**Kick-off memo: quick change turning and facing holder**

Owners of small lathes, 150 to 300 mm swing, want a separate holder for every tool, so that each one returns to centre height without resetting. We will make a turning and facing holder for the AXA (100 series) quick-change post, 5,000 a year.

**Must fit**
- The post's male dovetail, which takes a female one with 60 degree flanks, 25.40 to 25.65 mm between 6.35 mm pins, 9.6 to 9.8 mm deep, open at top and bottom. The post's flat top is free to serve as a height reference.
- Square shanks from 3/16 in to 5/8 in, and 16 mm.
- Round boring bars from 3/16 in to 7/16 in.
- Stub tools with only 30 mm of shank in the holder.

**Must do**
- Adjust tool height over at least 15 mm, to within 0.05 mm, by hand, then lock. The setting must survive holder changes.
- Carry 1,000 N of cutting force downward and 400 N of feed force, with the tip 25 mm beyond the holder.
- Survive a heavy hand on the tool clamping: 200 N on a 70 mm lever. Expect a tool to be re-clamped every working day for ten years.
- Live in coolant, oil and chips. Clamping parts that wear must be replaceable with ISO metric items and ordinary hand tools.

**Limits**
- Overall height 85 mm with the adjuster, so that it clears the user's hand on the post lever.
- Mass 0.5 kg, for one-handed changes.
- Factory cost 15 euros.

We have saws, lathes, mills, grinders, presses and a welding bay in house. Regular suppliers cover castings, forgings, heat treatment, plating, springs, moulded parts, sheet work and fasteners.

# The design

**What loads the holder**

The heavy load is the user's hand, not the cut. 200 N on 70 mm is 14 N m. On an M8 screw that gives 14 / (0.2 × 0.008) = 8.8 kN, or 13 kN when well oiled (factor 0.135). Four such screws push the tool slot open with up to 52 kN.

The cut is small beside that. With the tip 25 mm past the end, 1,000 N tips the tool with 25 N m. The two nearest screws, 7.6 and 21.6 mm inside the end, resist with 8.8 kN × 29.2 mm = 257 N m.

**Gripping square, round and stub tools**

The tool lies in a slot open at the front and at both ends, with screws pressing it onto a ledge.

| Choice | Option | Result |
|---|---|---|
| Screws | two, 16.5 mm each side of the middle | a 30 mm stub meets only one |
| | **four, at 16.5 and 30.5 mm** | a stub from either end meets two |
| Round bars | split sleeve for each size | loose parts to buy and lose |
| | 90 degree groove | 7.9 mm wide and 3.9 deep for a 7/16 in bar; small square bits fall in |
| | 135 degree groove | 4.6 mm wide; leaves a 3/16 in bit 0.08 mm of ledge each side, which a worn edge loses |
| | **150 degree groove** | 3.4 mm wide, about 0.4 deep; holds a bar about a third less firmly sideways than 135 degrees |
| Body length | 100 mm | adds about 145 g, 0.57 kg in all |
| | **76.2 mm** | 0.42 kg |

The slot is 16.2 mm high for a 16 mm shank. Its 11.7 mm depth comes from the largest bar: centred under the screws, 6 mm from the front, an 11.1 mm bar reaches back to 11.55. A 16 mm shank stands 4.3 mm out at the front, which does no harm, as the screws still press well inside its width.

The screws have dog points 5 mm across. A point that mushrooms still has room to come up through the M8 thread.

**Returning to height**

The holder slides down the dovetail until something rests on the post's top. That stop must be adjustable.

| Option | Verdict |
|---|---|
| Shims under the tool | no fine setting; a new stack after every regrind |
| Two plain 17 mm hexagon nuts on a stud | the stop face reaches only 1.3 mm past the dovetail floor |
| **Knurled nut 22 mm across, with a lock nut** | 3.8 mm of flat stop face past the dovetail floor |

An M10 × 1 thread moves the holder 1 mm a turn, so 0.05 mm is 18 degrees. The coarse 1.5 mm pitch would need 12. The nut's rim stands 2 mm past the front face, where fingers can reach it.

The stud stands 35 mm proud. Less 13.2 mm of nuts and flattened washer and 0.6 mm of end chamfer, 21 mm of travel remains with both nuts fully engaged. A 60 mm stud in place of the 45 would take the overall height to 88 mm, over the limit.

A wave washer between the nuts gives some drag before they jam. The jam does not depend on it.

**A thin web between slot and dovetail**

The slot leaves 4.0 mm to the dovetail floor, and 3.7 mm at the relieved middle band and the corner nicks. The clamping force therefore goes mostly round the ends, where each side of the dovetail has at least 16.6 mm of body, 13.7 mm thick. Taking these two ears alone at 52 kN, with the force 12.55 mm from their centre:

- bending: 52,000 × 12.55 / (33.3 × 13.7² / 6) = 626 MPa
- tension: 52,000 / (33.3 × 13.7) = 114 MPa

Together that is 740 MPa. Cast iron and plain carbon steel as delivered yield well below it. 42CrMo4 hardened to 45 HRC yields at about 1,300 MPa. The slot's rear corners get a 0.5 mm radius, against quench cracks and to ease the stress peak.

**Keeping the stud in**

The upper lip is 11.5 mm thick and the stud's blind hole 10 mm deep, so a 1.5 mm floor separates it from the slot. The stud's short dog seats on that floor at 15 N m, with high-strength thread locker, so that undoing the lock nut does not bring the stud out. The dog and its cone stop the thread 1.5 mm short of the tap's full depth. Seating presses with about 10 kN (factor 0.15, wet with thread locker): 10,000 / (π × 7 × 1.5) = 300 MPa of shear in the floor. Bending there is higher, an estimated 840 MPa, still to be tested.

**Making 5,000 a year for 15 euros**

An investment casting would need a tool, and then the same milling, tapping and grinding on every fitting face. Flat bar needs no tool, and the slot and dovetail run straight through, so they suit plain cutters. The cost aim settles it for bar, and for bought fasteners everywhere except the knurled nut.

| Piece | Material | Process |
|---|---|---|
| Body | alloy steel 42CrMo4 | sawn from flat bar, milled, tapped soft, hardened, blackened, lands and dovetail ground |
| Thumb nut | free-cutting steel 11SMnPb30 | turned and knurled from bar, blackened |
| Four clamp screws, M8 × 25, long dog | alloy steel 42CrMo4, 45H | bought |
| Height stud, M10 × 1 × 45, short dog | alloy steel 42CrMo4, 45H | bought |
| Wave washer, 10.5 × 15.5 × 0.2 | spring steel | bought |
| Lock nut, M10 × 1, 17 mm flats | steel C45, zinc plated | bought |

Grinding after hardening asks for a nick in each dovetail corner, 1 mm wide and 0.3 deep, where the wheel's edge runs out. The shallow groove costs a 150 degree cutter of its own. The clamp screws are ordered with a 5 × 5.5 mm point; a stock ISO 4028 M8 × 25 serves as a spare.

**Assembly**

1. Wash the body, degrease the blind hole, add thread locker and seat the stud.
2. Run on the thumb nut, stop face down, then the wave washer and the lock nut.
3. Drive in the four clamp screws from above.
4. Try the holder on a master post, then oil it.

**Check against the brief**

| Target | Verdict |
|---|---|
| AXA dovetail | met: 60 degrees, 25.55 mm between pins (25.40 to 25.65 allowed), 9.7 deep (9.6 to 9.8), open at both ends |
| Square shanks | met: from 3/8 in to 16 mm against the rear wall; smaller bits must be centred over the groove, where the 3/16 in bit has (4.76 − 3.4) / 2 = 0.68 mm of ledge each side |
| Round bars, 3/16 to 7/16 in | met as drawn: the largest touches the flanks 2.9 mm apart, inside the groove's 3.4; it clears the rear wall by only 0.14 mm, which the errors in groove position and slot depth must not use up |
| 30 mm stubs | met: two screws bear, the farther one 21.6 mm inside the end |
| 15 mm of height travel | met: 21 mm |
| Setting to 0.05 mm, locked and repeatable | to be tested; fingers must stop the thumb nut creeping as the lock nut tightens |
| 1,000 N and 400 N | tool grip met for a shank against the rear wall: two screws at 8.8 kN resist tipping with 257 N m against 25, and friction of 0.1 on the ledge resists the feed force with 26 N m against 10. Both loads together need at least 14 × (10 / 0.1 + 25) / 257 = 6.8 N m on each screw, which the user must be told. Small bits and round bars, which stand off the wall, and grip on the post, to be tested |
| 14 N m on the clamping | main section met, 740 MPa against 1,300; the skin of the slot's corners is expected to yield once; the screws' 4 mm sockets are still to be checked against their rated torque |
| Daily re-clamping for ten years, about 2,500 times | to be tested; at full torque the corners may last only some thousands, so their strain life must be worked out first, and the 0.5 mm radius enlarged if it falls short |
| Coolant and chips | black oxide and an oil film, on the ground faces oil alone; to be tested |
| Replaceable clamping parts | met: ISO screws, 4 mm key |
| Height 85 mm | met: 73.1 mm |
| Mass 0.5 kg | met: 0.42 kg |
| 15 euros | not costed; served by bar stock, through-cuts and bought fasteners. Supplier prices, and machine hours for 5,000 a year, must be worked out before release |

Trade-offs I accept:
- On a 16 mm shank the long dog leaves 4.4 mm of screw thread engaged: 13,000 / (π × 6.65 × 4.4 × 0.75) = 190 MPa of shear, where the screw's thread, at least as hard as the body, yields at about 0.58 × 1,300 = 750.
- With that shank and the nuts set low, the inner screws stand beside the lock nut. It then needs a deep socket no more than 25 mm across.
- A shank with unbroken edges can stand up to 0.5 mm off the rear wall, on the corner radius. The grip sum does not cover it until that edge is broken.

design.py (build123d, millimetres) builds the pieces and their assembly, and ends with product, the parts list, where each made piece names the folder of its shop programs. Its other words: bodies: what moves as one, the first standing still; joins: how the copies of a body hold; joints: a tree, each at 0 in the pose drawn; after: joints that move first; holds_by: the pair that keeps a setting, or hand, or load; flexible: thin and springy; stops: copies that meet at the end of a range; order: each copy with the way it comes from, and how far; show: about six seconds of the product at work; stands: false if it is held, hung or bolted down; mounted: what a wall, door or bench holds; comes_out: pulls right out; bends: pressed aside as the other moves; part_of: the larger machine; yearly: how many are made in a year; spec: the ratings, loads, sizes and flows of such a product.

FILE: design.py
from math import cos, degrees, radians, sin, tan

from build123d import *


# Body: x along the tool, y from the top face to the bottom, z from the slot face to the lands
LENGTH, HEIGHT, THICK = 76.2, 38.1, 25.4
CHAMFER, BREAK = 1.0, 0.5
# AXA holder dovetail: 25.55 between pins of 6.35
DOVE_WIDTH, DOVE_DEPTH, DOVE_ANGLE, MOUTH, CORNER_R = 42.9, 9.7, 60, 34.8, 0.6
FLOOR_Z = THICK - DOVE_DEPTH
LIP_Z = FLOOR_Z + (DOVE_WIDTH - MOUTH) / 2 * tan(radians(DOVE_ANGLE))
BAND_WIDTH, RELIEF, NICK_WIDTH, NICK_R = 28, 0.3, 1, 0.2  # the middle band and the corner nicks lie RELIEF under the floor
# Slot for 5/8 in and 16 mm square shanks
ROOF_Y, SLOT_WIDTH, SLOT_DEPTH = 11.5, 16.2, 11.7
SLOT_ROOT = 0.5  # radius against quench cracks in the loaded corners
LEDGE_Y = ROOF_Y + SLOT_WIDTH
# V-groove: boring bars to 7/16 in lie on its flanks, square bits from 3/16 in bridge it
VEE_WIDTH, VEE_ANGLE = 3.4, 150
VEE_DEPTH = VEE_WIDTH / 2 / tan(radians(VEE_ANGLE / 2))
# Clamp screws: M8 x 25 with a long dog point, for a 4 mm key
SCREW_XS, SCREW_Z = (-30.5, -16.5, 16.5, 30.5), 6
SCREW_D, SCREW_PITCH, SCREW_LENGTH, SCREW_KEY = 8, 1.25, 25, 4
DOG_D, DOG_LENGTH = 5, 5.5
SCREW_THREAD = SCREW_LENGTH - DOG_LENGTH - (SCREW_D - DOG_D) / 2
SCREW_SUNK = LEDGE_Y - SCREW_LENGTH  # run down onto the ledge
SCREW_SOCKET, STUD_SOCKET = 5, 6  # depths as ISO 4028
SOCKET_SINK = 0.6  # countersink round each socket, beyond its flats
LEAD_IN = 0.6  # chamfer round the socket's end, in pitches
SINK = 0.3  # chamfer at the mouth of each thread
# Height stud: M10 x 1 x 45 with a short dog point, for a 5 mm key
STUD_D, STUD_PITCH, STUD_LENGTH, STUD_KEY, STUD_Z = 10, 1, 45, 5, 9
STUD_DEPTH, TAP_DEPTH = 10, 8.5  # the dog is screwed tight on the floor of the blind hole
STUD_DOG_D, STUD_DOG = 7, 1.5  # dog and cone keep the thread out of the tap's lead
STUD_THREAD = STUD_LENGTH - STUD_DOG - (STUD_D - STUD_DOG_D) / 2
# Thumb nut, wave washer and DIN 934 lock nut
THUMB_D, THUMB_THICK, THUMB_GAP = 22, 5, 4.5
KNURL_TEETH, KNURL_DEPTH, KNURL_HELIX = 44, 0.4, 30
WASHER_BORE, WASHER_D, WASHER_THICK, WAVES = 10.5, 15.5, 0.2, 3
WASHER_FREE, WASHER_FITTED = 2.1, 1.8
NUT_FLATS, NUT_THICK, NUT_CORNER = 17, 8, 1
WASHER_SEAT = THUMB_GAP + THUMB_THICK
NUT_SEAT = WASHER_SEAT + WASHER_FITTED
JAM = WASHER_FITTED - WASHER_THICK  # this much further down the washer is flat and the nuts jam
NUTS_OFF = STUD_LENGTH - STUD_DEPTH - THUMB_GAP  # this much further up both nuts are off the stud

LIFT = THUMB_D / 2 - STUD_Z  # the thumb nut's rim stands out past the slot face
ON_BASE = (Align.CENTER, Align.CENTER, Align.MIN)


def make_body():
    with BuildPart() as body:
        Box(LENGTH, HEIGHT, THICK, align=(Align.CENTER, Align.MIN, Align.MIN))
        # Dovetail with blunt lips; the chamfer of its rims runs round the corners
        with BuildSketch(Plane.XZ) as dovetail:
            Polygon((0, FLOOR_Z), (DOVE_WIDTH / 2, FLOOR_Z), (MOUTH / 2, LIP_Z), (MOUTH / 2, THICK), (0, THICK), align=None)
            fillet(dovetail.vertices().sort_by(Axis.X)[-1], CORNER_R)
            mirror(about=Plane.YZ)
        extrude(amount=-HEIGHT, mode=Mode.SUBTRACT)
        rims = body.edges().group_by(Axis.Y)
        chamfer(rims[0] + rims[-1], BREAK)
        # Chamfers on the twelve outer edges
        with BuildPart(mode=Mode.INTERSECT) as block:
            with BuildSketch(Plane.XZ) as outline:
                Rectangle(LENGTH, THICK, align=(Align.CENTER, Align.MIN))
                chamfer(outline.vertices(), CHAMFER)
            extrude(amount=-HEIGHT)
            chamfer(block.edges().filter_by(Plane.XZ), CHAMFER)
        # A nick in each corner where the flank's grinding wheel runs out, broken lip edges and the relieved middle band
        with BuildSketch(Plane.XZ):
            Polygon((MOUTH / 2, FLOOR_Z), (DOVE_WIDTH / 2, FLOOR_Z), (MOUTH / 2, LIP_Z), align=None)
            with Locations(((DOVE_WIDTH - NICK_WIDTH) / 2, FLOOR_Z - RELIEF / 2)):
                Rectangle(NICK_WIDTH, RELIEF)
            fillet(vertices().group_by(Axis.Y)[0], NICK_R)
            with Locations((MOUTH / 2, THICK)):
                RegularPolygon(BREAK, 4)
            mirror(about=Plane.YZ)
            with Locations((0, FLOOR_Z)):
                Rectangle(BAND_WIDTH, 2 * RELIEF)
        extrude(amount=-HEIGHT, mode=Mode.SUBTRACT)
        # Tool slot with broken edges, and the V-groove under the screws
        with BuildSketch(Plane.YZ) as slot:
            with Locations((ROOF_Y, 0)):
                Rectangle(SLOT_WIDTH, SLOT_DEPTH, align=Align.MIN)
            fillet(slot.vertices().group_by(Axis.Y)[-1], SLOT_ROOT)
            with Locations((LEDGE_Y, SCREW_Z)):
                Polygon((0, -VEE_WIDTH / 2), (VEE_DEPTH, 0), (0, VEE_WIDTH / 2), align=None)
            fillet(slot.vertices().sort_by(Axis.X)[-1], SLOT_ROOT)
            with Locations((ROOF_Y, 0), (LEDGE_Y, 0)):
                RegularPolygon(BREAK, 4)
        extrude(amount=LENGTH / 2, both=True, mode=Mode.SUBTRACT)
        # Tapped holes in the top face
        with Locations(Plane.XZ):
            with Locations([(x, SCREW_Z) for x in SCREW_XS]):
                CounterSinkHole(SCREW_D / 2, SCREW_D / 2 + SINK, ROOF_Y, 90)
            with Locations((0, STUD_Z)):
                CounterSinkHole(STUD_D / 2, STUD_D / 2 + SINK, TAP_DEPTH, 90)
                Hole((STUD_D - STUD_PITCH) / 2, STUD_DEPTH)
    return body.part


def make_thumb_nut():
    with BuildPart() as nut:
        Cylinder(THUMB_D / 2, THUMB_THICK, align=ON_BASE)
        chamfer(nut.edges().filter_by(GeomType.CIRCLE), BREAK)
        Hole(STUD_D / 2)
        chamfer(nut.edges(Select.NEW).filter_by(GeomType.CIRCLE), SINK)
        # Diamond knurl: right-hand and left-hand V-grooves
        twist = degrees(THUMB_THICK * tan(radians(KNURL_HELIX)) / (THUMB_D / 2))
        with BuildSketch(mode=Mode.PRIVATE) as vee:
            with Locations((THUMB_D / 2, 0)):
                RegularPolygon(KNURL_DEPTH, 4)
        for hand in (1, -1):
            with PolarLocations(0, KNURL_TEETH):
                add(Solid.extrude_linear_with_rotation(vee.face(), (0, 0, 0), (0, 0, THUMB_THICK), hand * twist), mode=Mode.SUBTRACT)
    return nut.part


def set_screw(d, pitch, length, key, socket, dog_d, dog):
    """Socket set screw with its top face on z = 0 and its point toward -z."""
    with BuildPart() as screw:
        with BuildSketch():
            Circle(d / 2)
        extrude(amount=dog - length)
        chamfer(screw.edges().sort_by(Axis.Z)[0], (d - dog_d) / 2)
        chamfer(screw.edges().sort_by(Axis.Z)[-1], LEAD_IN * pitch)
        extrude(screw.faces().sort_by(Axis.Z)[0], dog)
        with BuildSketch():
            RegularPolygon(key / 2, 6, major_radius=False)
        extrude(amount=-socket, mode=Mode.SUBTRACT)
        CounterSinkHole(key / 4, key / 2 + SOCKET_SINK, socket, 120)
    return screw.part


def make_clamp_screw():
    return set_screw(SCREW_D, SCREW_PITCH, SCREW_LENGTH, SCREW_KEY, SCREW_SOCKET, DOG_D, DOG_LENGTH)


def make_stud():
    return set_screw(STUD_D, STUD_PITCH, STUD_LENGTH, STUD_KEY, STUD_SOCKET, STUD_DOG_D, STUD_DOG)


def make_wave_washer():
    rise = (WASHER_FREE - WASHER_THICK) / 2
    with BuildPart() as washer:
        with BuildLine() as rims:
            for r in (WASHER_BORE / 2, WASHER_D / 2):
                Spline([(r * cos(a), r * sin(a), rise * (1 + cos(WAVES * a))) for a in map(radians, range(0, 360, 10))], periodic=True)
        add(Solid.extrude(Face.make_surface_from_curves(*rims.edges()), (0, 0, WASHER_THICK)))
    return washer.part


def make_lock_nut():
    with BuildPart() as nut:
        with BuildSketch() as hexagon:
            RegularPolygon(NUT_FLATS / 2, 6, major_radius=False)
            fillet(hexagon.vertices(), NUT_CORNER)
        extrude(amount=NUT_THICK)
        # Corners chamfered at 30 degrees on both faces
        face_r = NUT_FLATS / 2 - BREAK
        with BuildSketch(Plane.XZ):
            Polygon((0, 0), (face_r, 0), (face_r + NUT_THICK / 2 / tan(radians(30)), NUT_THICK / 2), (face_r, NUT_THICK), (0, NUT_THICK), align=None)
        revolve(mode=Mode.INTERSECT)
        Hole(STUD_D / 2)
        chamfer(nut.edges(Select.NEW).filter_by(GeomType.CIRCLE), SINK)
    return nut.part


def on_stud(height, turn=0):
    """Place on the stud's axis, at a height over the body's top face."""
    return Location((0, -height, STUD_Z + LIFT), (90, 0, turn))


if __name__ == "__main__":
    clamp_screw = make_clamp_screw()
    assembly = Compound(children=[
        Location((0, 0, LIFT)) * make_body(),  # Body-1
        on_stud(STUD_LENGTH - STUD_DEPTH) * make_stud(),  # Height stud-1
        on_stud(THUMB_GAP) * make_thumb_nut(),  # Thumb nut-1
        on_stud(WASHER_SEAT, 30) * make_wave_washer(),  # Wave washer-1
        on_stud(NUT_SEAT) * make_lock_nut(),  # Lock nut-1
        *[Location((x, SCREW_SUNK, SCREW_Z + LIFT), (90, 0, 0)) * clamp_screw for x in SCREW_XS],  # Clamp screw
    ])

UP = [0, -1, 0]  # upward on the lathe
CLAMPS = dict(enumerate(SCREW_XS, 1))
NUT_TURN, SCREW_TURN = 360 / STUD_PITCH, 360 / SCREW_PITCH  # degrees a millimetre


def thread(male, d, pitch, end, start=(0, 0, 0)):
    return {"male": male, "d": d, "pitch": pitch, "from": start, "to": end}


product = {
    "name": "Quick-change turning and facing tool holder, AXA",
    "yearly": 5000,
    "part_of": "lathe quick-change tool post",
    "stands": False,
    "mounted": ["Body-1"],
    "pieces": {
        "Body": {"folder": "body", "material": "alloy steel 42CrMo4", "finish": "blackened steel",  # lands and dovetail are ground bright
                 "threads": [thread(False, STUD_D, STUD_PITCH, (0, TAP_DEPTH, STUD_Z), (0, 0, STUD_Z)),
                             *[thread(False, SCREW_D, SCREW_PITCH, (x, ROOF_Y, SCREW_Z), (x, 0, SCREW_Z)) for x in SCREW_XS]]},
        "Thumb nut": {"folder": "thumb_nut", "material": "free-cutting steel 11SMnPb30", "finish": "blackened steel",
                      "threads": [thread(False, STUD_D, STUD_PITCH, (0, 0, THUMB_THICK))]},
        "Height stud": {"bought": "socket set screw M10x1 x 45, short dog point, 45H", "material": "alloy steel 42CrMo4", "finish": "blackened steel",
                        "threads": [thread(True, STUD_D, STUD_PITCH, (0, 0, -STUD_THREAD))]},
        "Clamp screw": {"bought": "socket set screw M8 x 25, long dog point, 45H", "material": "alloy steel 42CrMo4", "finish": "blackened steel",
                        "threads": [thread(True, SCREW_D, SCREW_PITCH, (0, 0, -SCREW_THREAD))]},
        # The first locking sets the washer; from then on it drags over the lock nut's last 0.6 of a turn, and the jammed nuts hold without it
        "Wave washer": {"bought": "wave washer 10.5 x 15.5 x 0.2, three waves", "material": "spring steel", "finish": "blackened steel", "flexible": True},
        "Lock nut": {"bought": "hexagon nut DIN 934 M10x1", "material": "steel C45", "finish": "zinc steel",  # class 8
                     "threads": [thread(False, STUD_D, STUD_PITCH, (0, 0, NUT_THICK))]},
    },
    "bodies": {
        "holder": ["Body-1", "Height stud-1"],
        "thumb nut": ["Thumb nut-1", "Wave washer-1"],  # the washer lies loose on the nut
        "lock nut": ["Lock nut-1"],
        **{f"screw {n}": [f"Clamp screw-{n}"] for n in CLAMPS},
    },
    "joins": [["Height stud-1", "Body-1", "glue"]],  # seated at 15 Nm with high-strength thread locker, so that undoing the lock nut leaves the stud in
    "joints": [
        {"name": "lock", "type": "screw", "on": "holder", "moves": "lock nut", "at": [0, 0, STUD_Z + LIFT], "axis": UP, "pitch": STUD_PITCH,
         "range": [-(THUMB_GAP + JAM) * NUT_TURN, NUTS_OFF * NUT_TURN], "after": {"height": -THUMB_GAP * NUT_TURN}, "comes_out": True},
        {"name": "height", "type": "screw", "on": "holder", "moves": "thumb nut", "at": [0, 0, STUD_Z + LIFT], "axis": UP, "pitch": STUD_PITCH,
         "range": [-THUMB_GAP * NUT_TURN, NUTS_OFF * NUT_TURN], "after": {"lock": NUTS_OFF * NUT_TURN}, "comes_out": True,
         "holds_by": ["Wave washer-1", "Lock nut-1"]},  # the lock nut jams the thumb nut through the flattened washer
        *[{"name": f"clamp {n}", "type": "screw", "on": "holder", "moves": f"screw {n}", "at": [x, 0, SCREW_Z + LIFT], "axis": UP, "pitch": SCREW_PITCH,
           "range": [0, (SCREW_SUNK + SCREW_THREAD) * SCREW_TURN], "comes_out": True} for n, x in CLAMPS.items()],
    ],
    "stops": [
        {"joint": "height", "at": -THUMB_GAP * NUT_TURN, "between": ["Thumb nut-1", "Body-1"]},
        *[{"joint": f"clamp {n}", "at": 0, "between": [f"Clamp screw-{n}", "Body-1"]} for n in CLAMPS],
    ],
    "bends": [["Wave washer-1", "Lock nut-1"]],
    "order": [
        {"put": ["Body-1"]},
        {"put": ["Height stud-1"], "from": UP, "travel": STUD_DEPTH + 5},
        *[{"put": [copy], "from": UP, "travel": STUD_LENGTH} for copy in ("Thumb nut-1", "Wave washer-1", "Lock nut-1")],
        {"put": [f"Clamp screw-{n}" for n in CLAMPS], "from": UP, "travel": LEDGE_Y + 5},
    ],
    "show": [
        {"move": {f"clamp {n}": SLOT_WIDTH * SCREW_TURN for n in CLAMPS}, "seconds": 1.5},
        {"move": {f"clamp {n}": 12 * SCREW_TURN for n in CLAMPS}, "seconds": 1},
        {"move": {"lock": 14 * NUT_TURN}, "seconds": 1.2},
        {"move": {"height": 8 * NUT_TURN}, "seconds": 1.5},
        {"move": {"lock": (8 - JAM) * NUT_TURN}, "seconds": 1},
    ],
    "spec": {
        "size": [LENGTH, HEIGHT + STUD_LENGTH - STUD_DEPTH, THICK + LIFT],
        "grams": 420,
        "mates": [["Body-1", "AXA holder"]],
        "loads": [
            {"on": "Body-1", "newtons": 1000, "way": [0, 1, 0], "at": [SCREW_XS[0], LEDGE_Y, SCREW_Z + LIFT]},  # cutting force
            {"on": "Body-1", "newtons": 400, "way": [0, 0, 1], "at": [SCREW_XS[0], HEIGHT / 2, SLOT_DEPTH + LIFT]},  # feed force
            {"on": "Thumb nut-1", "newtons": 100, "way": UP, "at": [0, -THUMB_GAP, STUD_Z + THUMB_D / 2 - BREAK + LIFT]},  # pushed down onto the post
            *[{"joint": f"clamp {n}", "newton_metres": 14} for n in CLAMPS],  # a hand's full force on the key
            {"joint": "lock", "newton_metres": 10},
        ],
    },
}
